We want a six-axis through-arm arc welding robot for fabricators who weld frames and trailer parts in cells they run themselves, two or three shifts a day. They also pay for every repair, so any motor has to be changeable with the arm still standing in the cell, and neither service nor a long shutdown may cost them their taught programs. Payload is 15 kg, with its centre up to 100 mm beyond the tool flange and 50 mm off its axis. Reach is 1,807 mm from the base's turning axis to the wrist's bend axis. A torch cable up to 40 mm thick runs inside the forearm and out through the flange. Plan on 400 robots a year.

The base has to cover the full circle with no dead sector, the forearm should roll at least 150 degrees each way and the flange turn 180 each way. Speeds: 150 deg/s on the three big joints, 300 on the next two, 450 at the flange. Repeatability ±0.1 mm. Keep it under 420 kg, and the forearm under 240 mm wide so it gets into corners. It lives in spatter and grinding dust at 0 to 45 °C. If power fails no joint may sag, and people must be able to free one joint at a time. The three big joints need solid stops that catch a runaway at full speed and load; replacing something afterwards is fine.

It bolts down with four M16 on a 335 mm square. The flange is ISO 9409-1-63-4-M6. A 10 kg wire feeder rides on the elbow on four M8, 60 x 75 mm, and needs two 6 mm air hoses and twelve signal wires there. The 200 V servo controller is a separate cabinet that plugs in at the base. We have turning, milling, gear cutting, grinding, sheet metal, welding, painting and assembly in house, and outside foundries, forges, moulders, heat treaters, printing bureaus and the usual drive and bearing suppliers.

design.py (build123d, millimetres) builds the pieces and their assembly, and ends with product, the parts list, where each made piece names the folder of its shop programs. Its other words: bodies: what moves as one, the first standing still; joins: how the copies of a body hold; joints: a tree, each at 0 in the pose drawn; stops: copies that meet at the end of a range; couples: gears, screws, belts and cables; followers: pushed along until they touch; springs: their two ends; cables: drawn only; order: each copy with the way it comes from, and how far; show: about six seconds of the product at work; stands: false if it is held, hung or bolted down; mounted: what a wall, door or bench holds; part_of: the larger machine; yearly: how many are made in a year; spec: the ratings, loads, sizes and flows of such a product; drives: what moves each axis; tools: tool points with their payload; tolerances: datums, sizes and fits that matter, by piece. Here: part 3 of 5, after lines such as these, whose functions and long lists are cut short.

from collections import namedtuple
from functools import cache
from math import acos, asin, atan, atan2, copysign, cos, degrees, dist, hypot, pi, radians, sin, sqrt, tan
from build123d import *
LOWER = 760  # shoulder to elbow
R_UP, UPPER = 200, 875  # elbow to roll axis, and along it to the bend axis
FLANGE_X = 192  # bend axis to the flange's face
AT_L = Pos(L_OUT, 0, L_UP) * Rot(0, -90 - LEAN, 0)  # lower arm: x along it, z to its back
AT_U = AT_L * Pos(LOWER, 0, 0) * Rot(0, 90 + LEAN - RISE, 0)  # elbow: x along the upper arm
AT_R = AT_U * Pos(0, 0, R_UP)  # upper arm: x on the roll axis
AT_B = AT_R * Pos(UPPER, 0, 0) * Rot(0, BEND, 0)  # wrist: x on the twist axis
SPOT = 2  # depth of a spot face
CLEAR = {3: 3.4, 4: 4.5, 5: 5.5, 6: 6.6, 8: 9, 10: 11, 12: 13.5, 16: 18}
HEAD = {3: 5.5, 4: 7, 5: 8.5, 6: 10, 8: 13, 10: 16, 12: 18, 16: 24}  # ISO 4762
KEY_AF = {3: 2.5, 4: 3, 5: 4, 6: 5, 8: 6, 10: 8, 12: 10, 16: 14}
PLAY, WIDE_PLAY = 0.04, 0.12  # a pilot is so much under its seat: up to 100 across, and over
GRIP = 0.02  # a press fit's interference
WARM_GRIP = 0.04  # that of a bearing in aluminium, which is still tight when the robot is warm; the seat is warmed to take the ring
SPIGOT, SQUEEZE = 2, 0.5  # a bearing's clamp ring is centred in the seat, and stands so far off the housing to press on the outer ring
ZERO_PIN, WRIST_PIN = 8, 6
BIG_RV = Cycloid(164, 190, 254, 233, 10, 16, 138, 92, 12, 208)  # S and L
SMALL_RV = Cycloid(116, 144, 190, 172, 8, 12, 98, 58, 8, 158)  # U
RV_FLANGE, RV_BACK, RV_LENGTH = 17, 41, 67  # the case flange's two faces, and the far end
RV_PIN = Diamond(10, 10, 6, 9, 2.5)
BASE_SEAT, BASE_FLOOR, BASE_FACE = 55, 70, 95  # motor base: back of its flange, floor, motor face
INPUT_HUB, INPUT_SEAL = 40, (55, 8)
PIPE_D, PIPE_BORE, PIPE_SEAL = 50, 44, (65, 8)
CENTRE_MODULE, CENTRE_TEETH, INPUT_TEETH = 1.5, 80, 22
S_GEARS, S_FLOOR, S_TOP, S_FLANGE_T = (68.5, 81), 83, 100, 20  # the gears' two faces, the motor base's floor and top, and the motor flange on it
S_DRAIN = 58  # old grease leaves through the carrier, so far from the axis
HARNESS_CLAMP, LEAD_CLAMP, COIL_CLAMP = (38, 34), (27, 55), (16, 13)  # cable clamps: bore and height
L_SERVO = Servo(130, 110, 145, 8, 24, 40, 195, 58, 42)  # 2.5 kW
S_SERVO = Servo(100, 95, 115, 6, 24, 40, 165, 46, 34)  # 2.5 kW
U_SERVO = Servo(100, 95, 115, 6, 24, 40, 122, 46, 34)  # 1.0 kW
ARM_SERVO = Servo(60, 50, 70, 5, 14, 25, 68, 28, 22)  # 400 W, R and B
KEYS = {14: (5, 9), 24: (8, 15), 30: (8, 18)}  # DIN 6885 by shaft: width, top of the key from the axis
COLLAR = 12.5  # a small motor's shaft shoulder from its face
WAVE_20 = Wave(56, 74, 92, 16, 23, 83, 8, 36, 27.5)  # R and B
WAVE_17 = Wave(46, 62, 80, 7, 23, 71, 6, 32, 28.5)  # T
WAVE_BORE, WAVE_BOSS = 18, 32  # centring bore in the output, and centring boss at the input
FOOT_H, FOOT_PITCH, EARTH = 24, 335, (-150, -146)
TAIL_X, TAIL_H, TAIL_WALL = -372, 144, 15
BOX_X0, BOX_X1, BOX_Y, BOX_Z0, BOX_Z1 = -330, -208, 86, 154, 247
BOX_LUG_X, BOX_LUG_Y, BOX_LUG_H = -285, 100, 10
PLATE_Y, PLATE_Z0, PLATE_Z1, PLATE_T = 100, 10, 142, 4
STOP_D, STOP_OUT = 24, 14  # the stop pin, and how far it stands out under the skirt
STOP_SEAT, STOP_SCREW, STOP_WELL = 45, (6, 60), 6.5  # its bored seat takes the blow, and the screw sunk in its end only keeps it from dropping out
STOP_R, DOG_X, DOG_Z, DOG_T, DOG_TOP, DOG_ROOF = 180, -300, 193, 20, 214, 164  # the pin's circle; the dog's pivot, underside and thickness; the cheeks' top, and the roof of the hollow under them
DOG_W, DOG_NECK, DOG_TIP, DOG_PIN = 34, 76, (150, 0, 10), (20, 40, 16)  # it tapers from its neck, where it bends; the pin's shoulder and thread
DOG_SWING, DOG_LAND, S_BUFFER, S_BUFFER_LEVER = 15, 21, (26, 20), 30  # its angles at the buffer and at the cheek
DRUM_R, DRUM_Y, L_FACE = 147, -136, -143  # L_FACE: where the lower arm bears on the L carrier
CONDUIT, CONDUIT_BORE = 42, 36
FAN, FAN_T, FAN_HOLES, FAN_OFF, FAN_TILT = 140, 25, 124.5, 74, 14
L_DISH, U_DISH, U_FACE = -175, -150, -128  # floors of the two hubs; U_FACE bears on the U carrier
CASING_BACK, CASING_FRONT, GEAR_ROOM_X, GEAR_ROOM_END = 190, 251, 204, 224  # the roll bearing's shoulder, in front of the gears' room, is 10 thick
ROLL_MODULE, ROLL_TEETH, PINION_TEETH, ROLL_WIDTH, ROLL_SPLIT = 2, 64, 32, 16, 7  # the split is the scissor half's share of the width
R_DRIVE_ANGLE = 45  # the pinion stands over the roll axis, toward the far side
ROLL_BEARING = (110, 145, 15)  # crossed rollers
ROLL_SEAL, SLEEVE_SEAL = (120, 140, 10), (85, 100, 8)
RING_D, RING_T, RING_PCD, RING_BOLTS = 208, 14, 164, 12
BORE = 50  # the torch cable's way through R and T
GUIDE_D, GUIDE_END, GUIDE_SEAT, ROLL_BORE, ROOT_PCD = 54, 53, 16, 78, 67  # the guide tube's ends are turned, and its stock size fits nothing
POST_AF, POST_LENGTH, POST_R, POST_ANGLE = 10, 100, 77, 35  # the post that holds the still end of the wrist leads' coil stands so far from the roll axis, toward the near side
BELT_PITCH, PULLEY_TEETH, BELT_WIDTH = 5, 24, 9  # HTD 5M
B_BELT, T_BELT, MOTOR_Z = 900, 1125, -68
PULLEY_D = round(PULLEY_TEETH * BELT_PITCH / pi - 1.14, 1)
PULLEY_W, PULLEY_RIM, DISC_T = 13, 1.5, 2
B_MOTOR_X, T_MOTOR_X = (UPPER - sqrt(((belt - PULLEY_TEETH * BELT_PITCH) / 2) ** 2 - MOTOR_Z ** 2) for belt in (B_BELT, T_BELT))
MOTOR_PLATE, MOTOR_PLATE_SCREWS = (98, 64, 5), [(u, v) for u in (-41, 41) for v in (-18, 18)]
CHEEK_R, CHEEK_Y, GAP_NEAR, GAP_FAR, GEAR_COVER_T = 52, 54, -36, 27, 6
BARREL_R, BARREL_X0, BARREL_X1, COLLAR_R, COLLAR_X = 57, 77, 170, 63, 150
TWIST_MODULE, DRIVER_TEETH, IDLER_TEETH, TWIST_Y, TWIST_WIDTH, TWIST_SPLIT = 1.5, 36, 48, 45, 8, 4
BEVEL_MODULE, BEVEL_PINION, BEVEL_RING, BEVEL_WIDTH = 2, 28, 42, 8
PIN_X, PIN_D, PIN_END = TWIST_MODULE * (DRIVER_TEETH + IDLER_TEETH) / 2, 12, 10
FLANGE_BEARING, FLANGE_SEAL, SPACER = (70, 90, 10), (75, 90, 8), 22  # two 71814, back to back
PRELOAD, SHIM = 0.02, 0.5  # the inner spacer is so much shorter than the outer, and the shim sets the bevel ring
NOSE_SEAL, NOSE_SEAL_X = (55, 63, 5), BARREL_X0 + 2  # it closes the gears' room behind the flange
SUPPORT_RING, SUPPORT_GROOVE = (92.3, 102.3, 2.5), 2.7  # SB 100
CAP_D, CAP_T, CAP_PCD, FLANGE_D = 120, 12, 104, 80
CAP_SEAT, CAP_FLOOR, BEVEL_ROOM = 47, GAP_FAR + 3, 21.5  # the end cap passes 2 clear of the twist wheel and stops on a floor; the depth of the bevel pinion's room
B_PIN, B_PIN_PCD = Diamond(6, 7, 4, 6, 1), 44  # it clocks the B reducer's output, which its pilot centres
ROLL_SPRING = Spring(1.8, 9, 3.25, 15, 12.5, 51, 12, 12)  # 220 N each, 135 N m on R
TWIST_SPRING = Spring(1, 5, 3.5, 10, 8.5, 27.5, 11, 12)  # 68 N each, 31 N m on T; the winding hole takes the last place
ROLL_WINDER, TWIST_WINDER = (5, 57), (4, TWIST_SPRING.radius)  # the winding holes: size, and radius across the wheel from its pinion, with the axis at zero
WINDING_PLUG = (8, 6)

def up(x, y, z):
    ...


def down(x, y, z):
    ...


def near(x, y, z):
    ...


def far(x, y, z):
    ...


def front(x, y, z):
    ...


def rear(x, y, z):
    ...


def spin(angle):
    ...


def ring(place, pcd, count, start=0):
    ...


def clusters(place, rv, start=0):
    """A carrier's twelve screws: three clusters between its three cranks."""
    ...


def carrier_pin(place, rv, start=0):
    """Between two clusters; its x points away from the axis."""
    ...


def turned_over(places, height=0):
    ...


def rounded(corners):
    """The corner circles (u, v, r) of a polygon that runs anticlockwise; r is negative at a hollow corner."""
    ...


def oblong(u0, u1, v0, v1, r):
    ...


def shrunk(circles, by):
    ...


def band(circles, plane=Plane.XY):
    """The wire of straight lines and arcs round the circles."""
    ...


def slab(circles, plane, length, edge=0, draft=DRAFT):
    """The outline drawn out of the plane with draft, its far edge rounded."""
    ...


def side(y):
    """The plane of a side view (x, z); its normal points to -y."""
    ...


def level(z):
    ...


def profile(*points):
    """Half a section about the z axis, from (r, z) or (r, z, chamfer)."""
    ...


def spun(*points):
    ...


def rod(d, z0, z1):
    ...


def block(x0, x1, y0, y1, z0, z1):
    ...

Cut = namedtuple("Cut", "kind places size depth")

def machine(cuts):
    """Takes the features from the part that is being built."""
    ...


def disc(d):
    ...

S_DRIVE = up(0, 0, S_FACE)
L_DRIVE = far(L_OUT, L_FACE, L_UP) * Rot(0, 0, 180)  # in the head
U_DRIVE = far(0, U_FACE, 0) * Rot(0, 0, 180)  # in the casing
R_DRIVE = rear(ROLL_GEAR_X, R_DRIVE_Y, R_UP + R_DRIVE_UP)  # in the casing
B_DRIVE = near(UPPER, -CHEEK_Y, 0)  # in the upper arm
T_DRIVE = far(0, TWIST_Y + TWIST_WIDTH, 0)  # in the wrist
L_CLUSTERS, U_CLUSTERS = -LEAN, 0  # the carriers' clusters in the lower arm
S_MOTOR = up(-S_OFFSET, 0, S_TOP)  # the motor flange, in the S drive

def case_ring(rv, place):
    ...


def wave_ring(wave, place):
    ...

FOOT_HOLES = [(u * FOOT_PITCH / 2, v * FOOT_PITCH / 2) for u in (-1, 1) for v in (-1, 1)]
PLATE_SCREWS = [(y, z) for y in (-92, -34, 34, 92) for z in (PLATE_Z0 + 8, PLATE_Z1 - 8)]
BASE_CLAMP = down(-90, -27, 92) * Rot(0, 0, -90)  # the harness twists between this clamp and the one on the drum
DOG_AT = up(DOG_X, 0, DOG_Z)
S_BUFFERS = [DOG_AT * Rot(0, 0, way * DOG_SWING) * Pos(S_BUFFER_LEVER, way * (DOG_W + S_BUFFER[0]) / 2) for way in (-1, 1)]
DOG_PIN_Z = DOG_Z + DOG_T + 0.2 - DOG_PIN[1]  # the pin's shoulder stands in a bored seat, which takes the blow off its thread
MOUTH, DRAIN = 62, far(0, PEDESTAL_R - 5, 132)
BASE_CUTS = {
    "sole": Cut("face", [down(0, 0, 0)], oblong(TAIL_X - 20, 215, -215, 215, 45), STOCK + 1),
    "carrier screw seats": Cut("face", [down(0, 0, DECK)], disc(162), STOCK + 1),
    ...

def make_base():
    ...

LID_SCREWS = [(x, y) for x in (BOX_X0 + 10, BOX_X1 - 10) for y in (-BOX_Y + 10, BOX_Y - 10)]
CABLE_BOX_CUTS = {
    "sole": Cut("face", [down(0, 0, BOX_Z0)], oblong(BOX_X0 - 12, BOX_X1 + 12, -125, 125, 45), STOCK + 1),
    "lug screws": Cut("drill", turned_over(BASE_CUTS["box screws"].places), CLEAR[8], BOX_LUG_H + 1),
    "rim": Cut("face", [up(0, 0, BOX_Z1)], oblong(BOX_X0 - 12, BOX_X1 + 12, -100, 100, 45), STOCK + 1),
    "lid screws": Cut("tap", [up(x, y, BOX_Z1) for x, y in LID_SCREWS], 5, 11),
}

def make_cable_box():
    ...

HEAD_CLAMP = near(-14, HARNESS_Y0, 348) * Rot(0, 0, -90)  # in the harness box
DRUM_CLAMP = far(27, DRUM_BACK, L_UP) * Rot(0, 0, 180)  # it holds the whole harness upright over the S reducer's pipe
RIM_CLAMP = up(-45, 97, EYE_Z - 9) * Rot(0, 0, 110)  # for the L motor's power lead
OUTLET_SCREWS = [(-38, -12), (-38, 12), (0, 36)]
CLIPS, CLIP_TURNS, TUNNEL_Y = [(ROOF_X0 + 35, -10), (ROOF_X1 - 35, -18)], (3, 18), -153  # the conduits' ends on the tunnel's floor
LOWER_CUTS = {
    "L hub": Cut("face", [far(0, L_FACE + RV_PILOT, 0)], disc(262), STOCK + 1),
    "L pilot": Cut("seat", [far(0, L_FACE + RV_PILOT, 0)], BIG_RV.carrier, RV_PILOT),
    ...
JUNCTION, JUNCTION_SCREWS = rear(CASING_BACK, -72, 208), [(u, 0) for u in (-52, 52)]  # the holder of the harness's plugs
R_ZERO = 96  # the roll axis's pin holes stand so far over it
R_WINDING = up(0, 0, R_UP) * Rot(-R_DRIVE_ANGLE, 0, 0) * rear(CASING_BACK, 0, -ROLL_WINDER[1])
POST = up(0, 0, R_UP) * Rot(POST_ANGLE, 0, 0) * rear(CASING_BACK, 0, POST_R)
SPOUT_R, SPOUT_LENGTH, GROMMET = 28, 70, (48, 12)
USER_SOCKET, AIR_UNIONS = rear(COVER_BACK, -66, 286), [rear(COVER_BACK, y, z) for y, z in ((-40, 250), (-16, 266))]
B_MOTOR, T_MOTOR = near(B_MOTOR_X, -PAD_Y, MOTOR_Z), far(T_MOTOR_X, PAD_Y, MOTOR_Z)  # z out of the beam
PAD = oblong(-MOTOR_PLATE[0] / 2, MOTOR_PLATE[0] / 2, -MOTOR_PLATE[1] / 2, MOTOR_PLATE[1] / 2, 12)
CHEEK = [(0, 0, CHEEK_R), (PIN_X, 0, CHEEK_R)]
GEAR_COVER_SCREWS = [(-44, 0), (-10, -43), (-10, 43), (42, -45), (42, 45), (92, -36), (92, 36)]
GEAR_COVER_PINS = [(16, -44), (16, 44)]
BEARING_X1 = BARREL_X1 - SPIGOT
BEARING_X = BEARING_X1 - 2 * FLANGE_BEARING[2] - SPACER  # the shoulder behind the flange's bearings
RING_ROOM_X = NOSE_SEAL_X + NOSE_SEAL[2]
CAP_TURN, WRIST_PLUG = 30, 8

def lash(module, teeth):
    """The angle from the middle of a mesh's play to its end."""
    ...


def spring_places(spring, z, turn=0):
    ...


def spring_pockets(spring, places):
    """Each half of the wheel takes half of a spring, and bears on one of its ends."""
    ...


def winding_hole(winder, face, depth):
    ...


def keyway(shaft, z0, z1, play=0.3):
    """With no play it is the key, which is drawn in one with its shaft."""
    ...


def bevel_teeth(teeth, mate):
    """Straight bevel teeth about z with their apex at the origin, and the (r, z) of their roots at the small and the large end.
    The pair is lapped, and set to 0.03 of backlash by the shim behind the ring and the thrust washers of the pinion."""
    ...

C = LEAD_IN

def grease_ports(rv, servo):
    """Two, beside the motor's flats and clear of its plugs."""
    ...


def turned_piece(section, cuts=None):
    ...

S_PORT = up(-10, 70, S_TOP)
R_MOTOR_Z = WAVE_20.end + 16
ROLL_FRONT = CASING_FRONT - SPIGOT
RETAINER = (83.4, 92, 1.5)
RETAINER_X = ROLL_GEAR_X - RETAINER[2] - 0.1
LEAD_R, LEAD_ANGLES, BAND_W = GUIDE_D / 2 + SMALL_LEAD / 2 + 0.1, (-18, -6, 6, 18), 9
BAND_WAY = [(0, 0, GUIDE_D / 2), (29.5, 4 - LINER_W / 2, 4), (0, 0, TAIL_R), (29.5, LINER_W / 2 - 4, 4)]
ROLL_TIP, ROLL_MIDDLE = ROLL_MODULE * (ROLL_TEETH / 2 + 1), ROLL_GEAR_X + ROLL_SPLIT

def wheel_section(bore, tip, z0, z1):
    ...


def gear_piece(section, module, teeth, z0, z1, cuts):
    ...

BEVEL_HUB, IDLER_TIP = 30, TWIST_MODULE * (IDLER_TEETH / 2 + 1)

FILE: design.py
TWIST_MIDDLE, TWIST_TOP = TWIST_Y + TWIST_WIDTH - TWIST_SPLIT, TWIST_Y + TWIST_WIDTH - 0.1
IDLER = wheel_section(BEVEL_HUB, IDLER_TIP, TWIST_Y, TWIST_MIDDLE)
IDLER_CUTS = {**spring_pockets(TWIST_SPRING, spring_places(TWIST_SPRING, TWIST_MIDDLE)), **winding_hole(TWIST_WINDER, up(0, 0, TWIST_MIDDLE), TWIST_MIDDLE - TWIST_Y + 1)}


def make_twist_wheel():
    with BuildPart() as gear:
        add(gear_piece(IDLER, TWIST_MODULE, IDLER_TEETH, TWIST_Y, TWIST_MIDDLE, IDLER_CUTS))
        add(keyway(BEVEL_HUB, TWIST_Y, TWIST_MIDDLE), mode=Mode.SUBTRACT)
    return gear.part


TWIST_WIND = 2 * lash(TWIST_MODULE, IDLER_TEETH)
TWIST_SCISSOR = wheel_section(BEVEL_HUB, IDLER_TIP, TWIST_MIDDLE + PLAY, TWIST_TOP)
TWIST_SCISSOR_CUTS = {**spring_pockets(TWIST_SPRING, turned_over(spring_places(TWIST_SPRING, TWIST_MIDDLE, -TWIST_WIND))), **winding_hole(TWIST_WINDER, down(0, 0, TWIST_MIDDLE), TWIST_SPLIT + 1)}


def make_twist_scissor():
    return gear_piece(TWIST_SCISSOR, TWIST_MODULE, IDLER_TEETH, TWIST_MIDDLE + PLAY, TWIST_TOP, TWIST_SCISSOR_CUTS)


# The needles run on the pin's hardened middle, ground to h5. Its shoulders lie against the wrist body and the gear cover.
PIN_SIZES, PIN_STEPS = (PIN_END + GRIP, PIN_D, PIN_END - 0.01), (GAP_FAR + 0.5, CHEEK_Y - BEVEL_ROOM, CHEEK_Y, CHEEK_Y + GEAR_COVER_T - 0.5)
GEAR_PIN = [(0, PIN_STEPS[0]), (PIN_SIZES[0] / 2, PIN_STEPS[0], C), (PIN_SIZES[0] / 2, PIN_STEPS[1]), (PIN_D / 2, PIN_STEPS[1]),
            (PIN_D / 2, PIN_STEPS[2], 0.3), (PIN_SIZES[2] / 2, PIN_STEPS[2]), (PIN_SIZES[2] / 2, PIN_STEPS[3], C), (0, PIN_STEPS[3])]


def make_gear_pin():
    return turned_piece(GEAR_PIN)


# The stop pin's z points down from the skirt. It is left as its bar is sold, quenched and tempered, and only its end is painted.
STOP_PIN = [(0, -STOP_SEAT), ((STOP_D - PLAY) / 2, -STOP_SEAT, C), ((STOP_D - PLAY) / 2, STOP_OUT, 1), (0, STOP_OUT)]
STOP_PIN_CUTS = {"screw": Cut("drill", [up(0, 0, STOP_OUT)], CLEAR[STOP_SCREW[0]], STOP_OUT + STOP_SEAT + 0.5), "screw well": Cut("flat", [up(0, 0, STOP_OUT)], 11, STOP_WELL)}


def make_stop_pin():
    return turned_piece(STOP_PIN, STOP_PIN_CUTS)


RING_X1, RING_SPIGOT, RING_WELL = CASING_FRONT + RING_T, (ROLL_BEARING[1] - WARM_GRIP - WIDE_PLAY) / 2, 5.5
BEARING_RING = [(67, ROLL_FRONT), (RING_SPIGOT, ROLL_FRONT, C), (RING_SPIGOT, CASING_FRONT + SQUEEZE), (RING_D / 2, CASING_FRONT + SQUEEZE, C),
                (RING_D / 2, RING_X1, 5), (ROLL_SEAL[1] / 2, RING_X1, C), (ROLL_SEAL[1] / 2, RING_X1 - ROLL_SEAL[2]), (67, RING_X1 - ROLL_SEAL[2])]
RING_SCREWS = ring(up(0, 0, RING_X1), RING_PCD, RING_BOLTS, R_DRIVE_ANGLE)
BEARING_RING_CUTS = {"screws": Cut("drill", RING_SCREWS, CLEAR[5], RING_T + 1), "screw wells": Cut("flat", RING_SCREWS, 10, RING_WELL),
                     "zero hole": Cut("drill", [up(-R_ZERO, 0, RING_X1)], CLEAR[WRIST_PIN], RING_T + 1)}


def make_bearing_ring():
    return turned_piece(BEARING_RING, BEARING_RING_CUTS)


PULLEY_FLANGE = 42
GROOVE_R, GROOVE_DEEP, TOOTH_R, TOOTH_ANGLE = 1.6, 2.2, 0.45, 6.8  # HTD 5M: a round groove that flares into rounded tips, whose centres stand so far to each side of it
PULLEY_PITCH = [(PULLEY_D / 2 - TOOTH_R, -TOOTH_ANGLE, TOOTH_R), (PULLEY_D / 2 - GROOVE_DEEP + GROOVE_R, 0, -GROOVE_R), (PULLEY_D / 2 - TOOTH_R, TOOTH_ANGLE, TOOTH_R)]
PULLEY_OUTLINE = [(at * cos(radians(a + 360 * k / PULLEY_TEETH)), at * sin(radians(a + 360 * k / PULLEY_TEETH)), r) for k in range(PULLEY_TEETH) for at, a, r in PULLEY_PITCH]
PULLEY = [(7, 0, C), (PULLEY_FLANGE / 2, 0), (PULLEY_FLANGE / 2, PULLEY_RIM), (PULLEY_D / 2, PULLEY_RIM), (PULLEY_D / 2, PULLEY_W), (7, PULLEY_W, C)]


@cache
def make_pulley():
    with BuildPart() as pulley:
        revolve(profile(*PULLEY), Axis.Z)
        extrude(Face(band(disc(PULLEY_FLANGE), level(PULLEY_RIM)), [band(PULLEY_OUTLINE, level(PULLEY_RIM))]), PULLEY_W, (0, 0, 1), mode=Mode.SUBTRACT)
        add(keyway(14, 0, PULLEY_W), mode=Mode.SUBTRACT)
    return pulley.part


# The flange's pieces have their z along the twist axis, from the bend axis.
RING_BACK = BEARING_X + 2 * PRELOAD - SPACER - SHIM  # the bevel ring's back
CAP_X1, FLANGE_BACK, RING_GEAR_PCD = BARREL_X1 + CAP_T, RING_BACK - 3.4, 62  # the ring stops 0.6 short of the flange's step, so its screws clamp the inner rings
TOOL_FLANGE = [(BORE / 2, BARREL_X0, C), (NOSE_SEAL[0] / 2, BARREL_X0, 1), (NOSE_SEAL[0] / 2, FLANGE_BACK),
               (FLANGE_BEARING[0] / 2, FLANGE_BACK, C), (FLANGE_BEARING[0] / 2, BEARING_X1), (FLANGE_SEAL[0] / 2, BEARING_X1, C), (FLANGE_SEAL[0] / 2, CAP_X1 + 2),
               (FLANGE_D / 2, CAP_X1 + 2), (FLANGE_D / 2, FLANGE_X, C), (BORE / 2, FLANGE_X, 1)]
TOOL_FLANGE_CUTS = {"tool screws": Cut("tap", ring(up(0, 0, FLANGE_X), 63, 4, 45), 6, 12),  # ISO 9409-1-63-4-M6, centred by its outside of 80
                    "tool dowel": Cut("ream", ring(up(0, 0, FLANGE_X), 63, 1), 6, 7),  # at T zero it stands in line with the hole in the cap
                    "gear screws": Cut("tap", ring(down(0, 0, FLANGE_BACK), RING_GEAR_PCD, 8), 3, 5)}


def make_tool_flange():
    return turned_piece(TOOL_FLANGE, TOOL_FLANGE_CUTS)


CAP_SPIGOT = (FLANGE_BEARING[1] - PLAY) / 2
FLANGE_CAP = [(42.5, BEARING_X1), (CAP_SPIGOT, BEARING_X1, C), (CAP_SPIGOT, BARREL_X1 + SQUEEZE), (CAP_D / 2, BARREL_X1 + SQUEEZE, C),
              (CAP_D / 2, CAP_X1, 1.5), (FLANGE_SEAL[1] / 2, CAP_X1, C), (FLANGE_SEAL[1] / 2, CAP_X1 - FLANGE_SEAL[2]), (42.5, CAP_X1 - FLANGE_SEAL[2])]
CAP_SCREWS = ring(up(0, 0, CAP_X1), CAP_PCD, 6, CAP_TURN)
FLANGE_CAP_CUTS = {"screws": Cut("drill", CAP_SCREWS, CLEAR[5], CAP_T + 1), "screw scallops": Cut("pocket", CAP_SCREWS, [(0, 0, 5), (12, 0, 8)], 5.5),
                   "zero hole": Cut("drill", ring(up(0, 0, CAP_X1), CAP_PCD, 1), CLEAR[WRIST_PIN], CAP_T + 1)}


def make_flange_cap():
    return turned_piece(FLANGE_CAP, FLANGE_CAP_CUTS)


def spacer_section(bore, outside, length):
    return [(bore / 2, 0, 0.3), (outside / 2, 0, 0.3), (outside / 2, length, 0.3), (bore / 2, length, 0.3)]


INNER_SPACER, OUTER_SPACER = spacer_section(FLANGE_BEARING[0] + 0.2, 76, SPACER - PRELOAD), spacer_section(84, FLANGE_BEARING[1] - 0.2, SPACER)


@cache
def make_inner_spacer():
    return turned_piece(INNER_SPACER)


SPACER_GROOVE = (FLANGE_BEARING[1] - 2, 2.5, SPACER - 2.5)  # old grease goes through two holes and round this groove to the outlet
OUTER_SPACER_CUTS = {"holes": Cut("drill", [spin(turn) * front(FLANGE_BEARING[1] / 2, 0, SPACER / 2) for turn in (0, 180)], 5, 4)}


def make_outer_spacer():
    with BuildPart() as spacer:
        add(turned_piece(OUTER_SPACER, OUTER_SPACER_CUTS))
        add(rod(FLANGE_BEARING[1], *SPACER_GROOVE[1:]) - rod(*SPACER_GROOVE), mode=Mode.SUBTRACT)
    return spacer.part


# ================================================================ plates
def plate_piece(outline, thickness, windows, cuts=None):
    """A laser-cut plate on z = 0, with what is machined after."""
    with BuildPart() as plate:
        extrude(Face(band(outline), [band(w) for w in windows]), thickness, (0, 0, 1))
        if cuts:
            machine(cuts)
    return plate.part


def round_holes(points, d):
    return [[(u, v, d / 2)] for u, v in points]


LID = (oblong(BOX_X0, BOX_X1, -BOX_Y, BOX_Y, 8), 2, round_holes(LID_SCREWS, CLEAR[5]))


def make_lid():
    return plate_piece(*LID)


CONNECTOR_PLATE_AT = rear(TAIL_X, 0, 0)
Han = namedtuple("Han", "holes window body")
HAN_16B, HAN_10B, HAN_FLANGE = Han(103, 86, 93), Han(83, 65, 73), 4.5  # lengths; across, both have their holes at 32 and a window of 35
CONNECTORS = {HAN_16B: up(76, -6, PLATE_T), HAN_10B: up(76, -54, PLATE_T)}  # power and signal
CONNECTOR_SCREWS = [p * Pos(way * han.holes / 2, v) for han, p in CONNECTORS.items() for way in (-1, 1) for v in (-16, 16)]
BASE_SOCKET, BASE_UNIONS = up(42, 31, PLATE_T), [up(42, y, PLATE_T) for y in (53, 72)]
BOARD, BOARD_AT, STANDOFF = (34, 58, 1.6), down(103, 50, -8), 12
BOARD_HOLES = [(u, v) for u in (-12.5, 12.5) for v in (-24.5, 24.5)]
STANDOFFS = [BOARD_AT * Pos(u, v, -STANDOFF) for u, v in BOARD_HOLES]
BATTERY_AT, BATTERY_SCREWS = down(70, 50, 0), [(0, -26), (0, 26)]
CONNECTOR_PLATE = (oblong(PLATE_Z0, PLATE_Z1, -PLATE_Y, PLATE_Y, 8), PLATE_T,
                   round_holes([(z, y) for y, z in PLATE_SCREWS], CLEAR[5]) +
                   [oblong(p.position.X - han.window / 2, p.position.X + han.window / 2, p.position.Y - 17.5, p.position.Y + 17.5, 3) for han, p in CONNECTORS.items()])
CONNECTOR_PLATE_CUTS = {"connector screws": Cut("tap", CONNECTOR_SCREWS, 4, 7),
                        "socket": Cut("fine", [BASE_SOCKET], 16, 8),
                        "unions": Cut("fine", BASE_UNIONS, 12, 8),
                        "standoffs": Cut("ream", turned_over(STANDOFFS), 4.2, 6),
                        "battery screws": Cut("tap", [BATTERY_AT * down(u, v, -PLATE_T) for u, v in BATTERY_SCREWS], 3, 6)}


def make_connector_plate():
    return plate_piece(*CONNECTOR_PLATE, CONNECTOR_PLATE_CUTS)


def make_battery_board():
    with BuildPart() as board:
        with BuildSketch():
            Rectangle(*BOARD[:2])
            with Locations(BOARD_HOLES):
                Circle(1.6, mode=Mode.SUBTRACT)
        extrude(amount=BOARD[2])
    return board.part


BELT_TAKE_UP = 2  # the slots that tension a belt, each way
MOTOR_PLATE_SHAPE = (PAD, MOTOR_PLATE[2], [[(u - BELT_TAKE_UP, v, CLEAR[5] / 2), (u + BELT_TAKE_UP, v, CLEAR[5] / 2)] for u, v in MOTOR_PLATE_SCREWS])
MOTOR_PLATE_CUTS = {"motor pilot": Cut("seat", [down(0, 0, 0)], ARM_SERVO.spigot, MOTOR_PLATE[2] + 0.5),
                    "motor screws": Cut("tap", ring(down(0, 0, 0), ARM_SERVO.pcd, 4, 45), 5, 8)}


@cache
def make_motor_plate():
    return plate_piece(*MOTOR_PLATE_SHAPE, MOTOR_PLATE_CUTS)


PULLEY_DISC = (disc(PULLEY_FLANGE), DISC_T, round_holes([(0, 0)], CLEAR[5]))


@cache
def make_pulley_disc():
    return plate_piece(*PULLEY_DISC)


GEAR_COVER_AT, GEAR_COVER = far(0, CHEEK_Y, 0), (shrunk(CHEEK, 0.5), GEAR_COVER_T, [])
GEAR_COVER_DOWELS = [up(x, -z, GEAR_COVER_T) for x, z in GEAR_COVER_PINS]
GEAR_COVER_CUTS = {"reducer pilot": Cut("seat", [up(0, 0, GEAR_COVER_T)], WAVE_17.body, GEAR_COVER_T + 0.5),
                   "reducer screws": Cut("tap", wave_ring(WAVE_17, up(0, 0, GEAR_COVER_T)), 4, 9),
                   "pin": Cut("ream", [up(PIN_X, 0, GEAR_COVER_T)], PIN_END, 8),
                   "winding port": Cut("fine", [up(PIN_X + TWIST_WINDER[1], 0, GEAR_COVER_T)], WINDING_PLUG[0], GEAR_COVER_T + 2),
                   "dowel": Cut("ream", [GEAR_COVER_DOWELS[0]], 5, 8),
                   "dowel slot": Cut("pocket", [GEAR_COVER_DOWELS[1]], [(0, way * 0.5, 2.5) for way in (-1, 1)], GEAR_COVER_T + 0.5),  # it points at the other dowel, and takes up the scatter of their distance
                   "screws": Cut("sink", [up(x, -z, GEAR_COVER_T) for x, z in GEAR_COVER_SCREWS], 4, 7)}


def make_gear_cover():
    return plate_piece(*GEAR_COVER, GEAR_COVER_CUTS)


DOG = [(0, 0, DOG_W / 2), (DOG_NECK, 0, DOG_W / 2), DOG_TIP, (DOG_NECK, 0, DOG_W / 2)]
DOG_PLATE, DOG_CUTS = (DOG, DOG_T, []), {"pivot": Cut("ream", [up(0, 0, DOG_T)], DOG_PIN[0], DOG_T + 2)}


def make_dog():
    return plate_piece(*DOG_PLATE, DOG_CUTS)


# ================================================================ bought units
def polygon(across_flats, sides, z):
    r = across_flats / 2 / cos(pi / sides)
    return Face(Wire.make_polygon([(r * cos((2 * k + 1) * pi / sides), r * sin((2 * k + 1) * pi / sides), z) for k in range(sides)]))


def prism(across_flats, sides, z0, z1):
    return Solid.extrude(polygon(across_flats, sides, z0), (0, 0, z1 - z0))


def bores(places, d, depth):
    return [rod(d, -depth, 0).moved(p) for p in places]


def servo_flange(servo):
    return {130: 12, 100: 10, 60: 7}[servo.flange]


def servo_plugs(servo):
    """Where a motor's power and brake lead and its encoder lead plug in."""
    end = servo.stator + servo.brake
    if servo.flange > 60:
        power = front(26, servo.flange / 2 + 20, servo.stator - 26) if servo is S_SERVO else far(0, servo.flange / 2 + 32, servo.stator - 26)  # S has an angled plug
        return power, far(0, servo.flange / 2 + 12, end + servo.encoder / 2)
    return [Rot(0, 0, turn) * up(0, 24, end + 8) for turn in (-45, 45)]


@cache
def make_stator(servo):
    half, large = servo.flange / 2, servo.flange > 60
    with BuildPart() as case:
        extrude(Face(band(oblong(-half, half, -half, half, half / 5))), servo_flange(servo), (0, 0, 1))
        add([prism(servo.flange - 1, 8, 1, servo.stator), rod(servo.spigot - PLAY, -5 if large else -3, 1)])
        if large:
            add([block(-21, 21, half - 2, half + 12, servo.stator - 47, servo.stator - 5), rod(34, half, half + 32).moved(far(0, 0, servo.stator - 26))])
        if servo is S_SERVO:
            add(rod(20, -26, 0).moved(servo_plugs(servo)[0]))
        add([rod(servo.shaft + 4.1, -6, servo.stator), rod(0.55 * servo.flange, servo_flange(servo) + 6, servo.stator)], mode=Mode.SUBTRACT)
        add(bores(ring(up(0, 0, servo_flange(servo)), servo.pcd, 4, 45), CLEAR[servo.bolt], 13), mode=Mode.SUBTRACT)
    return case.part


END_SCREW = {14: 5, 24: 8}


@cache
def make_rotor(servo):
    shoulder, drum_r, start, end = -COLLAR if servo.flange == 60 else -7, 0.275 * servo.flange - 0.5, servo_flange(servo) + 6.5, servo.stator + servo.brake
    r, disc_z = servo.shaft / 2, servo.stator + servo.brake / 2
    with BuildPart() as rotor:
        revolve(profile((0, -servo.reach), (r - 0.01, -servo.reach, C), (r - 0.01, shoulder), (r + 2, shoulder), (r + 2, start), (drum_r, start), (drum_r, servo.stator - 0.5), (r, servo.stator - 0.5),
                        (r, disc_z - 2), (drum_r, disc_z - 2), (drum_r, disc_z + 2), (r, disc_z + 2), (r, end + 8), (0, end + 8)), Axis.Z)  # shaft, magnets, brake disc
        add(keyway(servo.shaft, 1 - servo.reach, shoulder - 1 - 3 * (servo.flange > 60), 0))
        add(rod(END_SCREW[servo.shaft], -servo.reach, 18 - servo.reach), mode=Mode.SUBTRACT)
    return rotor.part


@cache
def make_brake(servo):
    disc_z = servo.stator + servo.brake / 2
    with BuildPart() as brake:
        add(prism(servo.flange - 3, 8, servo.stator, servo.stator + servo.brake))
        add([rod(servo.shaft + 0.1, servo.stator, servo.stator + servo.brake), rod(0.55 * servo.flange + 1, disc_z - 2.2, disc_z + 2.2)], mode=Mode.SUBTRACT)
    return brake.part


@cache
def make_encoder(servo):
    start, r = servo.stator + servo.brake, 0.44 * servo.flange if servo.flange > 60 else 20
    with BuildPart() as cap:
        revolve(profile((r - 3, start), (r, start), (r, start + servo.encoder, 4), (0, start + servo.encoder), (0, start + 9), (r - 3, start + 9)), Axis.Z)
        if servo.flange > 60:
            add(rod(22, r - 4, servo.flange / 2 + 12).moved(far(0, 0, start + servo.encoder / 2)))
        else:
            add([block(-6, 6, 17, 28, start, start + 8).moved(Rot(0, 0, turn)) for turn in (-45, 45)])
    return cap.part


CARRIER_TAP = 22


@cache
def make_rv_carrier(rv, hollow=False):
    r, pipe = (rv.carrier - PLAY) / 2, PIPE_D / 2
    middle = [(31, RV_LENGTH), (31, 61), (34, 58), (31, 55), (31, 47), (pipe, 47), (pipe, S_TOP + 4, 2), (PIPE_BORE / 2, S_TOP + 4), (PIPE_BORE / 2, 0)] if hollow else [(24, RV_LENGTH), (24, 47), (12.5, 47), (12.5, 0)]
    with BuildPart() as carrier:
        revolve(profile((r, 0, 1), (r, 24), (r + 6, 30), (r + 6, 50), (r, 56), (r, RV_LENGTH), *middle), Axis.Z)
        add(bores(clusters(down(0, 0, 0), rv), rv.screw, CARRIER_TAP), mode=Mode.SUBTRACT)
        add(bores(carrier_pin(down(0, 0, 0), rv), RV_PIN.head, RV_PIN.height + 1), mode=Mode.SUBTRACT)
        if hollow:
            add(bores([down(0, S_DRAIN, 0)], 8, RV_LENGTH), mode=Mode.SUBTRACT)
    return carrier.part


def make_centre_gear():
    """Drawn to its pitch circles, with a ridge for its bearing in the carrier."""
    r, bore = CENTRE_MODULE * CENTRE_TEETH / 2 - 0.05, PIPE_D / 2 + 1
    with BuildPart() as gear:
        revolve(profile((bore, 47.05), (30.97, 47.05), (30.97, 55.02), (33.95, 58), (30.97, 60.98), (30.97, S_GEARS[0]), (r, S_GEARS[0], C), (r, S_GEARS[1], C), (bore, S_GEARS[1])), Axis.Z)
    return gear.part


@cache
def make_rv_case(rv):
    r, body = rv.carrier / 2 + 0.03, (rv.body - WIDE_PLAY) / 2
    with BuildPart() as case:
        revolve(profile((r, 7), (body, 7, 1), (body, RV_FLANGE), (rv.flange / 2, RV_FLANGE, 1), (rv.flange / 2, RV_BACK, C), (body, RV_BACK), (body, RV_LENGTH, 1), (r, RV_LENGTH),
                        (r, 56.05), (r + 6, 50.05), (r + 6, 29.95), (r, 23.95)), Axis.Z)
        add(bores(case_ring(rv, up(0, 0, RV_BACK)), CLEAR[rv.bolt], RV_BACK - RV_FLANGE), mode=Mode.SUBTRACT)
    return case.part


INPUT_Z = 30


@cache
def make_input_gear():
    tip = BASE_FACE - L_SERVO.reach
    with BuildPart() as gear:
        revolve(profile((4.5, INPUT_Z), (12, INPUT_Z, 1), (12, 48), (INPUT_HUB / 2, 48, 2.5), (INPUT_HUB / 2, 86, 1), (12, 86, C), (12, tip), (4.5, tip)), Axis.Z)
        add(keyway(24, tip, 86), mode=Mode.SUBTRACT)
    return gear.part


S_GEAR_WEB = 3.5  # between the motor's shaft and the screw's head


def make_s_input_gear():
    """From the motor's face."""
    r, tip, (end, hub) = CENTRE_MODULE * INPUT_TEETH / 2 - 0.05, -S_SERVO.reach, (z - S_TOP - S_FLANGE_T for z in S_GEARS)
    with BuildPart() as gear:
        revolve(profile((7, end), (r, end, C), (r, hub + 2), (INPUT_HUB / 2, hub + 8), (INPUT_HUB / 2, -9, 1), (12, -9, C), (12, tip), (4.5, tip), (4.5, tip - S_GEAR_WEB), (7, tip - S_GEAR_WEB)), Axis.Z)
        add(keyway(24, tip, -9), mode=Mode.SUBTRACT)
    return gear.part


@cache
def make_wave_housing(wave):
    r, body, flange = wave.output / 2 + 0.03, (wave.body - PLAY) / 2, (wave.flange - PLAY) / 2
    with BuildPart() as housing:
        revolve(profile((r, 4), (body, 4, C), (body, wave.start), (flange, wave.start, C), (flange, wave.end), ((WAVE_BOSS - PLAY) / 2, wave.end), ((WAVE_BOSS - PLAY) / 2, wave.end + 3, C),
                        (10.03, wave.end + 3), (10.03, 21.1), (r - 3, 21.1), (r - 3, 12.1), (r, 12.1), (r, 11.05), (r + 2.55, 8.5), (r, 5.95)), Axis.Z)
        add(bores(wave_ring(wave, up(0, 0, wave.end)), CLEAR[4], wave.end - wave.start), mode=Mode.SUBTRACT)
    return housing.part


@cache
def make_wave_output(wave):
    r = (wave.output - PLAY) / 2
    with BuildPart() as output:
        revolve(profile((WAVE_BORE / 2, 0, C), (r, 0, C), (r, 6), (r + 2.5, 8.5), (r, 11), (r, 12), (r - 3, 12), (r - 3, 21), (r - 4, 21), (r - 4, 12), (WAVE_BORE / 2, 12)), Axis.Z)
        add(bores(ring(down(0, 0, 0), wave.out_pcd, 6), 5, 12), mode=Mode.SUBTRACT)
        if wave is WAVE_20:
            add(bores(ring(down(0, 0, 0), B_PIN_PCD, 1, -30), B_PIN.head, B_PIN.height + 1), mode=Mode.SUBTRACT)
    return output.part


@cache
def make_wave_shaft(wave):
    """A wave generator on its own input shaft, for a pulley."""
    r, tip = wave.output / 2 - 4.08, wave.collar + COLLAR
    with BuildPart() as shaft:
        revolve(profile((0, 12.5), (r, 12.5), (r, 21), (10, 21), (10, wave.collar), (6.99, wave.collar), (6.99, tip, C), (0, tip)), Axis.Z)
        add(keyway(14, wave.collar, tip - 1, 0))
        add(rod(5, tip - 14, tip), mode=Mode.SUBTRACT)
    return shaft.part


def make_wave_hub():
    """A wave generator that sits on the motor's shaft."""
    r, top, floor = WAVE_20.output / 2 - 4.08, R_MOTOR_Z - COLLAR, R_MOTOR_Z - ARM_SERVO.reach - 0.2
    with BuildPart() as hub:
        revolve(profile((2.75, 12.5), (r, 12.5), (r, 21), (10, 21), (10, top), (7, top), (7, floor), (2.75, floor)), Axis.Z)
        add(keyway(14, floor, top, 0.1), mode=Mode.SUBTRACT)
    return hub.part


@cache
def make_inner_ring(bore, outside, width):
    r, w = bore / 2 + (outside - bore) * 0.16, width
    with BuildPart() as race:
        revolve(profile((bore / 2, 0, 0.4), (r, 0), (r, 0.25 * w), (r - 1.5, w / 2), (r, 0.75 * w), (r, w), (bore / 2, w, 0.4)), Axis.Z)
    return race.part


@cache
def make_outer_ring(bore, outside, width):
    """With its balls or rollers and their cage."""
    r, w, lip = bore / 2 + (outside - bore) * 0.16 + 0.03, width, outside / 2 - (outside - bore) * 0.16
    with BuildPart() as race:
        revolve(profile((lip, 0), (outside / 2, 0, 0.4), (outside / 2, w, 0.4), (lip, w), (lip, w - 0.6), (r, w - 0.6), (r, 0.75 * w), (r - 1.5, w / 2), (r, 0.25 * w), (r, 0.6), (lip, 0.6)), Axis.Z)
    return race.part


@cache
def make_lip_seal(bore, outside, width):
    """Drawn as fitted: the rim's oversize and the lip's undersize are left out."""
    r, big = bore / 2, outside / 2
    with BuildPart() as seal:
        revolve(profile((big - 1.5, 0), (big, 0, C), (big, width), (r + 1, width), (r, 2.5), (r, 1.5), (r + 2, 1.5), (r + 2.5, width - 1.5), (big - 1.5, width - 1.5)), Axis.Z)
    return seal.part


@cache
def make_bush(bore, outside, length):
    with BuildPart() as bush:
        revolve(profile((bore / 2, 0), (outside / 2, 0), (outside / 2, length), (bore / 2, length)), Axis.Z)
    return bush.part


def make_retaining_ring():
    with BuildPart() as snap:
        revolve(profile(*((d / 2, RETAINER_X + z) for d, z in ((RETAINER[0], 0), (RETAINER[1], 0), RETAINER[1:], RETAINER[::2]))), Axis.Z, 352)
    return snap.part


def make_support_ring():
    bore, outside, width = SUPPORT_RING
    with BuildPart() as snap:
        revolve(profile((bore / 2, 0), (outside / 2, 0), (outside / 2, width), (bore / 2, width)), Axis.Z, 345)
    return snap.part


def make_end_cap():
    with BuildPart() as cap:
        revolve(profile((0, 0), (CAP_SEAT / 2, 0, C), (CAP_SEAT / 2, 7), (CAP_SEAT / 2 - 2, 7), (CAP_SEAT / 2 - 2, 1.5), (0, 1.5)), Axis.Z)
    return cap.part


PINION_FRONT = CHEEK_Y - BEVEL_ROOM + 1.05


def make_bevel_pinion():
    """Both bevel gears are cut to this drawing by a gear maker, as the shop has no bevel generator."""
    teeth, (small, large) = bevel_teeth(BEVEL_PINION, BEVEL_RING)
    hub, loose, top = (BEVEL_HUB + GRIP) / 2, (BEVEL_HUB - PLAY) / 2, TWIST_Y + TWIST_WIDTH - 0.05
    with BuildPart() as gear:
        revolve(profile((9, PINION_FRONT), (small[0] - 3, PINION_FRONT), (small[0] - 2, small[1] + 1.2), small, large, (large[0] - 2, TWIST_Y), (hub, TWIST_Y), (hub, TWIST_MIDDLE), (loose, TWIST_MIDDLE), (loose, top, 0.3), (9, top)), Axis.Z)
        add(teeth)
        add(block(BEVEL_HUB / 2 - 2, KEYS[BEVEL_HUB][1], -KEYS[BEVEL_HUB][0] / 2, KEYS[BEVEL_HUB][0] / 2, TWIST_Y, TWIST_MIDDLE - 0.1))
    return gear.part


RING_WEB = RING_ROOM_X + 4 - PIN_X  # the ring's front face from the apex


def make_bevel_ring():
    teeth, (small, large) = bevel_teeth(BEVEL_RING, BEVEL_PINION)
    back, bore = RING_BACK - PIN_X, NOSE_SEAL[0] / 2 + 0.2
    with BuildPart() as gear:
        revolve(profile((bore, RING_WEB), (small[0] - 0.2, RING_WEB), small, large, (large[0] - 1, large[1] + 5), (38, large[1] + 5), (38, back), (FLANGE_BEARING[0] / 2 + 0.02, back),
                        (FLANGE_BEARING[0] / 2 + 0.02, back - 4), (bore, back - 4)), Axis.Z)
        add(teeth)
        add(bores(ring(down(0, 0, RING_WEB), RING_GEAR_PCD, 8), CLEAR[3], back - 4 - RING_WEB), mode=Mode.SUBTRACT)
    return gear.part


@cache
def make_belt(length):
    """Its teeth are left off."""
    centres = (length - PULLEY_TEETH * BELT_PITCH) / 2
    inside = [(0, 0, PULLEY_D / 2), (centres, 0, PULLEY_D / 2)]
    with BuildPart() as belt:
        extrude(Face(band(shrunk(inside, -1.8)), [band(inside)]), BELT_WIDTH, (0, 0, 1))
    return belt.part


@cache
def make_cap_screw(d, length):
    with BuildPart() as screw:
        revolve(profile((0, -length), (d / 2, -length, 0.12 * min(d, 5)), (d / 2, 0), (HEAD[d] / 2, 0), (HEAD[d] / 2, d, d / 10), (0, d)), Axis.Z)
        extrude(polygon(KEY_AF[d], 6, d), 0.55 * d, (0, 0, -1), mode=Mode.SUBTRACT)
    return screw.part


def make_floor_bolt():
    """M16, with its plain and spring washers. Its end in the cell's floor is left off."""
    with BuildPart() as anchor:
        revolve(profile((0, SPOT - FOOT_H), (8, SPOT - FOOT_H), (8, 0), (15, 0), (15, 3, C), (13.5, 3), (13.5, 6.5, C), (0, 6.5)), Axis.Z)
        add(make_cap_screw(16, 6.5).moved(Pos(0, 0, 6.5)))
    return anchor.part


@cache
def make_washer_screw(d, length):
    """ISO 10644: with a captive washer."""
    with BuildPart() as screw:
        add([make_cap_screw(d, length).moved(Pos(0, 0, 1)), rod(2 * d, 0, 1)])
    return screw.part


def make_shoulder_screw():
    d, length, stud = DOG_PIN
    with BuildPart() as screw:
        revolve(profile((0, -22), (stud / 2, -22, 1), (stud / 2, 0), ((d - PLAY) / 2, 0), ((d - PLAY) / 2, length), (15, length), (15, length + 14, 1), (0, length + 14)), Axis.Z)
        extrude(polygon(10, 6, length + 14), 8, (0, 0, -1), mode=Mode.SUBTRACT)
    return screw.part


def make_set_screw(d, length):
    with BuildPart() as screw:
        revolve(profile((0, -length), (d / 2, -length, 0.12 * d), (d / 2, 0), (0, 0)), Axis.Z)
        extrude(polygon(d / 2, 6, 0), 0.6 * d, (0, 0, -1), mode=Mode.SUBTRACT)
    return screw.part


def make_post():
    with BuildPart() as post:
        add([prism(POST_AF, 6, 0, POST_LENGTH), spun((0, -10), (3, -10, C), (3, 0), (0, 0))])
        add(rod(6, POST_LENGTH - 14, POST_LENGTH), mode=Mode.SUBTRACT)
    return post.part


def make_band_clamp():
    """Drawn as it lies round the guide tube and the liner, with its worm's housing and head."""
    with BuildPart() as clamp:
        extrude(Face(band(shrunk(BAND_WAY, -0.7)), [band(BAND_WAY)]), BAND_W, (0, 0, 1))
        worm = far(-GUIDE_D / 2 - 5, 0, BAND_W / 2)
        add([block(-GUIDE_D / 2 - 9, -GUIDE_D / 2 - 0.05, -8, 8, -1, BAND_W + 1), prism(7, 6, 8, 14).moved(worm)])
    return clamp.part


@cache
def make_buffer(d, height, stud, length):
    """Polyurethane on a steel stud."""
    with BuildPart() as buffer:
        revolve(profile((0, -length), (stud / 2, -length, 1), (stud / 2, 0), (d / 2, 0), (d / 2, height, 2), (0, height)), Axis.Z)
        if stud > 8:
            extrude(polygon(KEY_AF[stud] - 2, 6, height), 5, (0, 0, -1), mode=Mode.SUBTRACT)
    return buffer.part

@cache
def make_button_screw(d, length):
    with BuildPart() as screw:
        revolve(profile((0, -length), (d / 2, -length, 0.12 * d), (d / 2, 0), (0.95 * d, 0), (0.95 * d, 0.08 * d), (0.75 * d, 0.33 * d), (0.4 * d, 0.55 * d), (0, 0.55 * d)), Axis.Z)
        extrude(polygon(0.6 * d, 6, 0.55 * d), 0.33 * d, (0, 0, -1), mode=Mode.SUBTRACT)
    return screw.part


@cache
def make_sunk_screw(d, length):
    with BuildPart() as screw:
        revolve(profile((0, -length), (d / 2, -length, 0.1 * d), (d / 2, -0.62 * d), (1.12 * d, 0), (0, 0)), Axis.Z)
        extrude(polygon(0.62 * d, 6, 0), 0.44 * d, (0, 0, -1), mode=Mode.SUBTRACT)
    return screw.part


@cache
def make_dowel(d, length):
    with BuildPart() as pin:
        revolve(profile((0, 0), (d / 2, 0, d / 10), (d / 2, length, d / 10), (0, length)), Axis.Z)
    return pin.part


@cache
def make_diamond_pin(head, height, shank, length, land):
    """DIN 6321 C, its head g6 and its shank n6. It is pressed in with its lands across the line to the pilot, so the four flats take up the scatter along that line."""
    r, tight, lead = head / 2 - 0.005, shank / 2 + 0.006, 0.3 * head
    flat = r * sin(radians(30) + asin(land / 2 / r))
    with BuildPart() as pin:
        revolve(profile((0, -length), (tight, -length, C), (tight, 0), (r, 0), (r, height - lead), (r - lead * tan(radians(15)), height), (0, height)), Axis.Z)
        with BuildSketch():
            with Locations([Rot(0, 0, way * 30 + turn) * Pos(flat + r, 0) for way in (1, -1) for turn in (0, 180)]):
                Rectangle(2 * r, 2 * head)
        extrude(amount=height, mode=Mode.SUBTRACT)
    return pin.part


PLUG_THREAD = 8


@cache
def make_plug(d):
    """DIN 908."""
    with BuildPart() as plug:
        revolve(profile((0, -PLUG_THREAD), (d / 2, -PLUG_THREAD, C), (d / 2, 0), (d / 2 + 2.5, 0), (d / 2 + 2.5, 3, C), (0, 3)), Axis.Z)
        extrude(polygon(d / 2, 6, 3), 5, (0, 0, -1), mode=Mode.SUBTRACT)
    return plug.part


@cache
def make_taper_plug(d, length=PLUG_THREAD):
    """DIN 906; its taper is left off."""
    with BuildPart() as plug:
        revolve(profile((0, -length), (d / 2, -length, C), (d / 2, 0, C), (0, 0)), Axis.Z)
        extrude(polygon(d / 2, 6, 0), 4, (0, 0, -1), mode=Mode.SUBTRACT)
    return plug.part


@cache
def make_eye_bolt():
    """DIN 580, M16."""
    with BuildPart() as eye:
        revolve(profile((0, -27), (8, -27, 1), (8, 0), (17.5, 0), (17.5, 6), (12, 13), (0, 13)), Axis.Z)
        with Locations(near(0, 0, 31)):
            Torus(24.5, 6.5)
    return eye.part


@cache
def make_connector(han):
    """A Han B bulkhead housing with its gasket, insert, locking lever and hood; x is upward."""
    flange, body, insert = han.holes / 2 + 5, han.body / 2, han.window / 2 - 3.5
    with BuildPart() as plug:
        extrude(Face(band(oblong(-flange, flange, -21.5, 21.5, 5))), HAN_FLANGE, (0, 0, 1))
        add([slab(oblong(0.5 - body, body - 0.5, -19.5, 19.5, 6), level(0), 30, draft=0), block(-insert, insert, -16, 16, -18, 1)])
        hood = rounded([(-body, 29, 3), (body, 29, 3), (body, 62, 18), (body - 36.5, 94, 18), (-body, 94, 6)])
        extrude(Face(band(hood, side(21))), 42, (0, -1, 0))
        fillet([e for e in plug.edges() if abs(abs((e @ 0.5).Y) - 21) < 1e-3 and (e @ 0.5).Z > 28], 2.5)
        add(spun((0, 90), (15, 90), (15, 104, 1), (13, 104), (13, 112, 3), (0, 112)).moved(Pos(-20, 0)))
        add([slab([(0, 14, 6), (24, 50, 4), (0, 40, 5)], side(way * 18), -way * 5, draft=0) for way in (1, -1)])
        add(bores([up(way * han.holes / 2, v, HAN_FLANGE) for way in (-1, 1) for v in (-16, 16)], CLEAR[4], HAN_FLANGE), mode=Mode.SUBTRACT)
    return plug.part


FITTING_THREAD = 8


@cache
def make_fitting(d, af, length, bore):
    """A socket, gland or air union that screws into a wall."""
    with BuildPart() as fitting:
        revolve(profile((0, -FITTING_THREAD), (d / 2, -FITTING_THREAD, C), (d / 2, 1), (af / 2 - 0.5, 1), (af / 2 - 0.5, length, 1.5), (0, length)), Axis.Z)
        extrude(polygon(af, 6, 0), 5, (0, 0, 1))
        add(rod(bore, -FITTING_THREAD, length) if bore else rod(d - 3, length - 6, length), mode=Mode.SUBTRACT)
    return fitting.part


def make_conduit_flange():
    """The claws that hold the corrugations are left off, here and in the clips."""
    with BuildPart() as flange:
        extrude(Face(band([(0, 0, 26), (*OUTLET_SCREWS[2], 7), (*OUTLET_SCREWS[1], 8), (*OUTLET_SCREWS[0], 8)])), 4, (0, 0, 1))
        revolve(profile((0, 0), (25.5, 0), (25.5, 24, 2), (0, 24)), Axis.Z)
        add([rod(CONDUIT + 1, 4, 24), rod(CONDUIT_BORE, 0, 4), *bores([up(u, v, 4) for u, v in OUTLET_SCREWS], CLEAR[5], 4)], mode=Mode.SUBTRACT)
    return flange.part


CLIP_UP, JUNCTION_H = 42, 22


@cache
def make_conduit_clip():
    with BuildPart() as clip:
        add([block(-10, 10, -12, 12, 0, CLIP_UP - 20), rod(CONDUIT + 10, -10, 10).moved(front(0, 0, CLIP_UP))])
        add([rod(CONDUIT + 1, -10, 10).moved(front(0, 0, CLIP_UP)), rod(6, 0, 14)], mode=Mode.SUBTRACT)
    return clip.part


GROMMET_SQUEEZE, GROMMET_RIBS, RIB_H = 0.4, (-3, -8), 1.5  # tight in the spout and on the conduit, and two ribs lock into its corrugations


def make_grommet():
    r, lip, deep, bore = (GROMMET[0] + GROMMET_SQUEEZE) / 2, GROMMET[0] / 2 + 2, GROMMET[1], (CONDUIT - GROMMET_SQUEEZE) / 2
    with BuildPart() as grommet:
        revolve(profile((bore, -deep), (r, -deep, C), (r, 0), (lip, 0), (lip, 2, C), (bore, 2)), Axis.Z)
        for z in GROMMET_RIBS:
            revolve(profile((bore, z - 1), (bore, z + 1), (bore - RIB_H, z + 0.5), (bore - RIB_H, z - 0.5)), Axis.Z)
    return grommet.part


def clamp_eye(bore, height):
    return far(bore / 2 + 8, 0, height)


@cache
def make_cable_clamp(bore, height):
    """A screwed foot with a strap that is pulled tight round the cables, which run along y."""
    eye = clamp_eye(bore, height)
    reach = eye.position.X
    with BuildPart() as clamp:
        add([rod(16, 0, 6), block(4, reach, -5, 5, 2, 6), block(reach - 4, reach + 4, -5, 5, 2, height), rod(bore + 5, -5, 5).moved(eye)])
        add([rod(bore, -5, 5).moved(eye), rod(CLEAR[6], 0, 6)], mode=Mode.SUBTRACT)
    return clamp.part


def make_fan():
    """With its impeller and finger guard; z is its axis, and its outer face lies on z = 0."""
    r = FAN / 2
    with BuildPart() as fan:
        extrude(Face(band(oblong(-r, r, -r, r, 6)), [band(disc(FAN - 6))]), FAN_T, (0, 0, -1))
        add([rod(46, 1 - FAN_T, -1), *(block(-r + 1, r - 1, -2, 2, -FAN_T, 3 - FAN_T).moved(Rot(0, 0, turn)) for turn in (0, 90))])
        add([block(20, r - 8, -14, 14, -0.7, 0.7).moved(Pos(0, 0, -11) * Rot(0, 0, 360 * k / 7) * Rot(35, 0, 0)) for k in range(7)])
        add([block(0, r - 1, -1, 1, -1, 2).moved(Rot(0, 0, turn)) for turn in (0, 90, 180)])
        add([rod(2 * k + 2, 0, 2) - rod(2 * k - 2, 0, 2) for k in range(16, 47, 10)])
        add(bores([up(u * FAN_HOLES / 2, v * FAN_HOLES / 2, 0) for u in (-1, 1) for v in (-1, 1)], CLEAR[4], FAN_T), mode=Mode.SUBTRACT)
    return fan.part


JUNCTION_PLUGS = [[up(u, v, JUNCTION_H) for v in (-9, 9)] for u in range(-36, 37, 18)]  # power and signal, from below: of U, where the harness enters, and of T, B and R


def make_junction():
    """The harness's tails end in eight small keyed plugs, which lie side by side in a holder. Each passes the conduit's flange and a gland."""
    with BuildPart() as holder:
        add([slab(oblong(-58, 58, -8, 8, 4), level(0), 3, draft=0), slab(oblong(-46, 46, -19, 19, 3), level(0), 8, 1, 0)])
        add([block(-8, 8, -8, 8, 1 - JUNCTION_H, 0).moved(p) for pair in JUNCTION_PLUGS for p in pair])
        add(bores([up(u, v, 3) for u, v in JUNCTION_SCREWS], CLEAR[4], 3), mode=Mode.SUBTRACT)
    return holder.part


def make_battery():
    with BuildPart() as pack:
        add([slab(oblong(-8, 8, -21, 21, 3), level(0), 28, 2), slab(oblong(-6, 6, -30, 30, 3), level(0), 2, draft=0)])
        add(bores([up(u, v, 2) for u, v in BATTERY_SCREWS], CLEAR[3], 2), mode=Mode.SUBTRACT)
    return pack.part


# ================================================================ assembly
def on(frame, places, piece, lift=0):
    return [frame * p * Pos(0, 0, lift) * piece for p in places]


HERE = Pos()
S_AT, L_AT, U_AT, R_AT, B_AT, T_AT = S_DRIVE, L_DRIVE, AT_U * U_DRIVE, AT_U * R_DRIVE, AT_R * B_DRIVE, AT_B * T_DRIVE
S_MOTOR_AT, L_MOTOR_AT, U_MOTOR_AT = S_AT * S_MOTOR * up(0, 0, S_FLANGE_T) * spin(90), L_AT * up(0, 0, BASE_FACE) * spin(-90), U_AT * up(0, 0, BASE_FACE)
R_MOTOR_AT, B_MOTOR_AT, T_MOTOR_AT = R_AT * up(0, 0, R_MOTOR_Z) * spin(180), AT_R * B_MOTOR * down(0, 0, 0), AT_R * T_MOTOR * down(0, 0, 0)
ROLL_AT, FLANGE_AT, PIN_AT, PLATE_AT = AT_R * front(0, 0, 0), AT_B * front(0, 0, 0), AT_B * far(PIN_X, 0, 0), CONNECTOR_PLATE_AT
L_CARRIER_AT, U_CARRIER_AT = AT_L * near(0, L_FACE, 0) * spin(L_CLUSTERS) * down(0, 0, 0), AT_L * near(LOWER, U_FACE, 0) * spin(U_CLUSTERS) * down(0, 0, 0)
BASE_PORTS = [S_AT * S_PORT, DRAIN, *(frame * p for frame, rv, servo in ((L_AT, BIG_RV, L_SERVO), (U_AT, SMALL_RV, U_SERVO)) for p in grease_ports(rv, servo))]
CARRIER_DOWELS = [*BASE_CUTS["carrier dowel"].places, *(AT_L * p for hub in ("L dowel", "U dowel") for p in LOWER_CUTS[hub].places)]
CLIP_PLACES = [near(x, TUNNEL_Y, z) * spin(turn) for (x, z), turn in zip(CLIPS, CLIP_TURNS)]
PULLEYS = [AT_R * B_MOTOR * up(0, 0, COLLAR), B_AT * up(0, 0, WAVE_20.collar), AT_R * T_MOTOR * up(0, 0, COLLAR), T_AT * up(0, 0, WAVE_17.collar)]
B_BELT_AT, T_BELT_AT = (AT_R * motor * up(0, 0, COLLAR + PULLEY_RIM + 1.25) * spin(way * degrees(atan2(-MOTOR_Z, UPPER - x))) for motor, x, way in ((B_MOTOR, B_MOTOR_X, 1), (T_MOTOR, T_MOTOR_X, -1)))
# Turns that bring the gears into mesh: a tooth of the one lies on the line of centres, a gap of the other, and each pinion stands against its wheel's flank.
ROLL_MESH, PINION_MESH = 180 - R_DRIVE_ANGLE, R_DRIVE_ANGLE + 180 + 180 / PINION_TEETH - lash(ROLL_MODULE, PINION_TEETH)
DRIVER_MESH = 180 / DRIVER_TEETH - lash(TWIST_MODULE, DRIVER_TEETH)
ROLL_GEAR_AT, PINION_AT, DRIVER_AT = ROLL_AT * spin(ROLL_MESH), R_AT * spin(PINION_MESH), T_AT * spin(DRIVER_MESH)
ROLL_SPRINGS = [ROLL_GEAR_AT * p * near(0, ROLL_SPRING.fitted / 2, 0) for p in spring_places(ROLL_SPRING, ROLL_MIDDLE)]
TWIST_SPRINGS = [PIN_AT * p * far(0, -TWIST_SPRING.fitted / 2, 0) for p in spring_places(TWIST_SPRING, TWIST_MIDDLE)]
COIL_CLAMP_AT = AT_U * POST * up(0, 0, POST_LENGTH) * spin(180)
WINDING_PORTS = [AT_U * R_WINDING, AT_B * GEAR_COVER_AT * GEAR_COVER_CUTS["winding port"].places[0]]
INNER_RINGS = [up(0, 0, BEARING_X + PRELOAD), up(0, 0, BEARING_X1 - FLANGE_BEARING[2])]

if __name__ == "__main__":
    cap, button = make_cap_screw, make_button_screw
    assembly = Compound(children=[
        HERE * make_base(),  # Base-1
        *on(HERE, [up(x, y, FOOT_H - SPOT) for x, y in FOOT_HOLES], make_floor_bolt()),  # Floor bolt
        *on(HERE, BASE_CUTS["earth screw"].places, cap(8, 12)),  # Earth screw
        *on(HERE, [BASE_CLAMP, DRUM_CLAMP], make_cable_clamp(*HARNESS_CLAMP)),  # Harness clamp
        *on(HERE, [RIM_CLAMP, HEAD_CLAMP], make_cable_clamp(*LEAD_CLAMP)),  # Cable clamp
        *on(HERE, [BASE_CLAMP, RIM_CLAMP, HEAD_CLAMP, DRUM_CLAMP], cap(6, 16), 6),  # Clamp screw
        DOG_AT * make_dog(),  # Stop dog-1
        up(DOG_X, 0, DOG_PIN_Z) * make_shoulder_screw(),  # Dog pin-1
        *on(HERE, S_BUFFERS, make_buffer(*S_BUFFER, 10, 15)),  # S buffer
        HERE * make_cable_box(),  # Cable box-1
        *on(HERE, BASE_CUTS["box screws"].places, cap(8, 20), BOX_LUG_H),  # Cable box screw
        up(0, 0, BOX_Z1) * make_lid(),  # Cable box lid-1
        *on(HERE, CABLE_BOX_CUTS["lid screws"].places, button(5, 10), LID[1]),  # Lid screw
        PLATE_AT * make_connector_plate(),  # Connector plate-1
        *on(HERE, BASE_CUTS["plate screws"].places, cap(5, 12), PLATE_T),  # Plate screw
        PLATE_AT * CONNECTORS[HAN_16B] * make_connector(HAN_16B),  # Connector-1
        PLATE_AT * CONNECTORS[HAN_10B] * make_connector(HAN_10B),  # Signal connector-1
        *on(PLATE_AT, CONNECTOR_SCREWS, cap(4, 8), HAN_FLANGE),  # Connector screw
        *on(PLATE_AT, STANDOFFS, make_bush(3, 4.2, STANDOFF)),  # Standoff
        PLATE_AT * BOARD_AT * make_battery_board(),  # Battery board-1
        *on(PLATE_AT * BOARD_AT, [up(u, v, BOARD[2]) for u, v in BOARD_HOLES], cap(3, 6)),  # Board screw
        PLATE_AT * BATTERY_AT * make_battery(),  # Battery pack-1
        *on(PLATE_AT * BATTERY_AT, [up(u, v, 2) for u, v in BATTERY_SCREWS], cap(3, 6)),  # Battery screw
        *on(HERE, [PLATE_AT * BASE_SOCKET, AT_U * USER_SOCKET], make_fitting(16, 22, 30, 0)),  # User socket
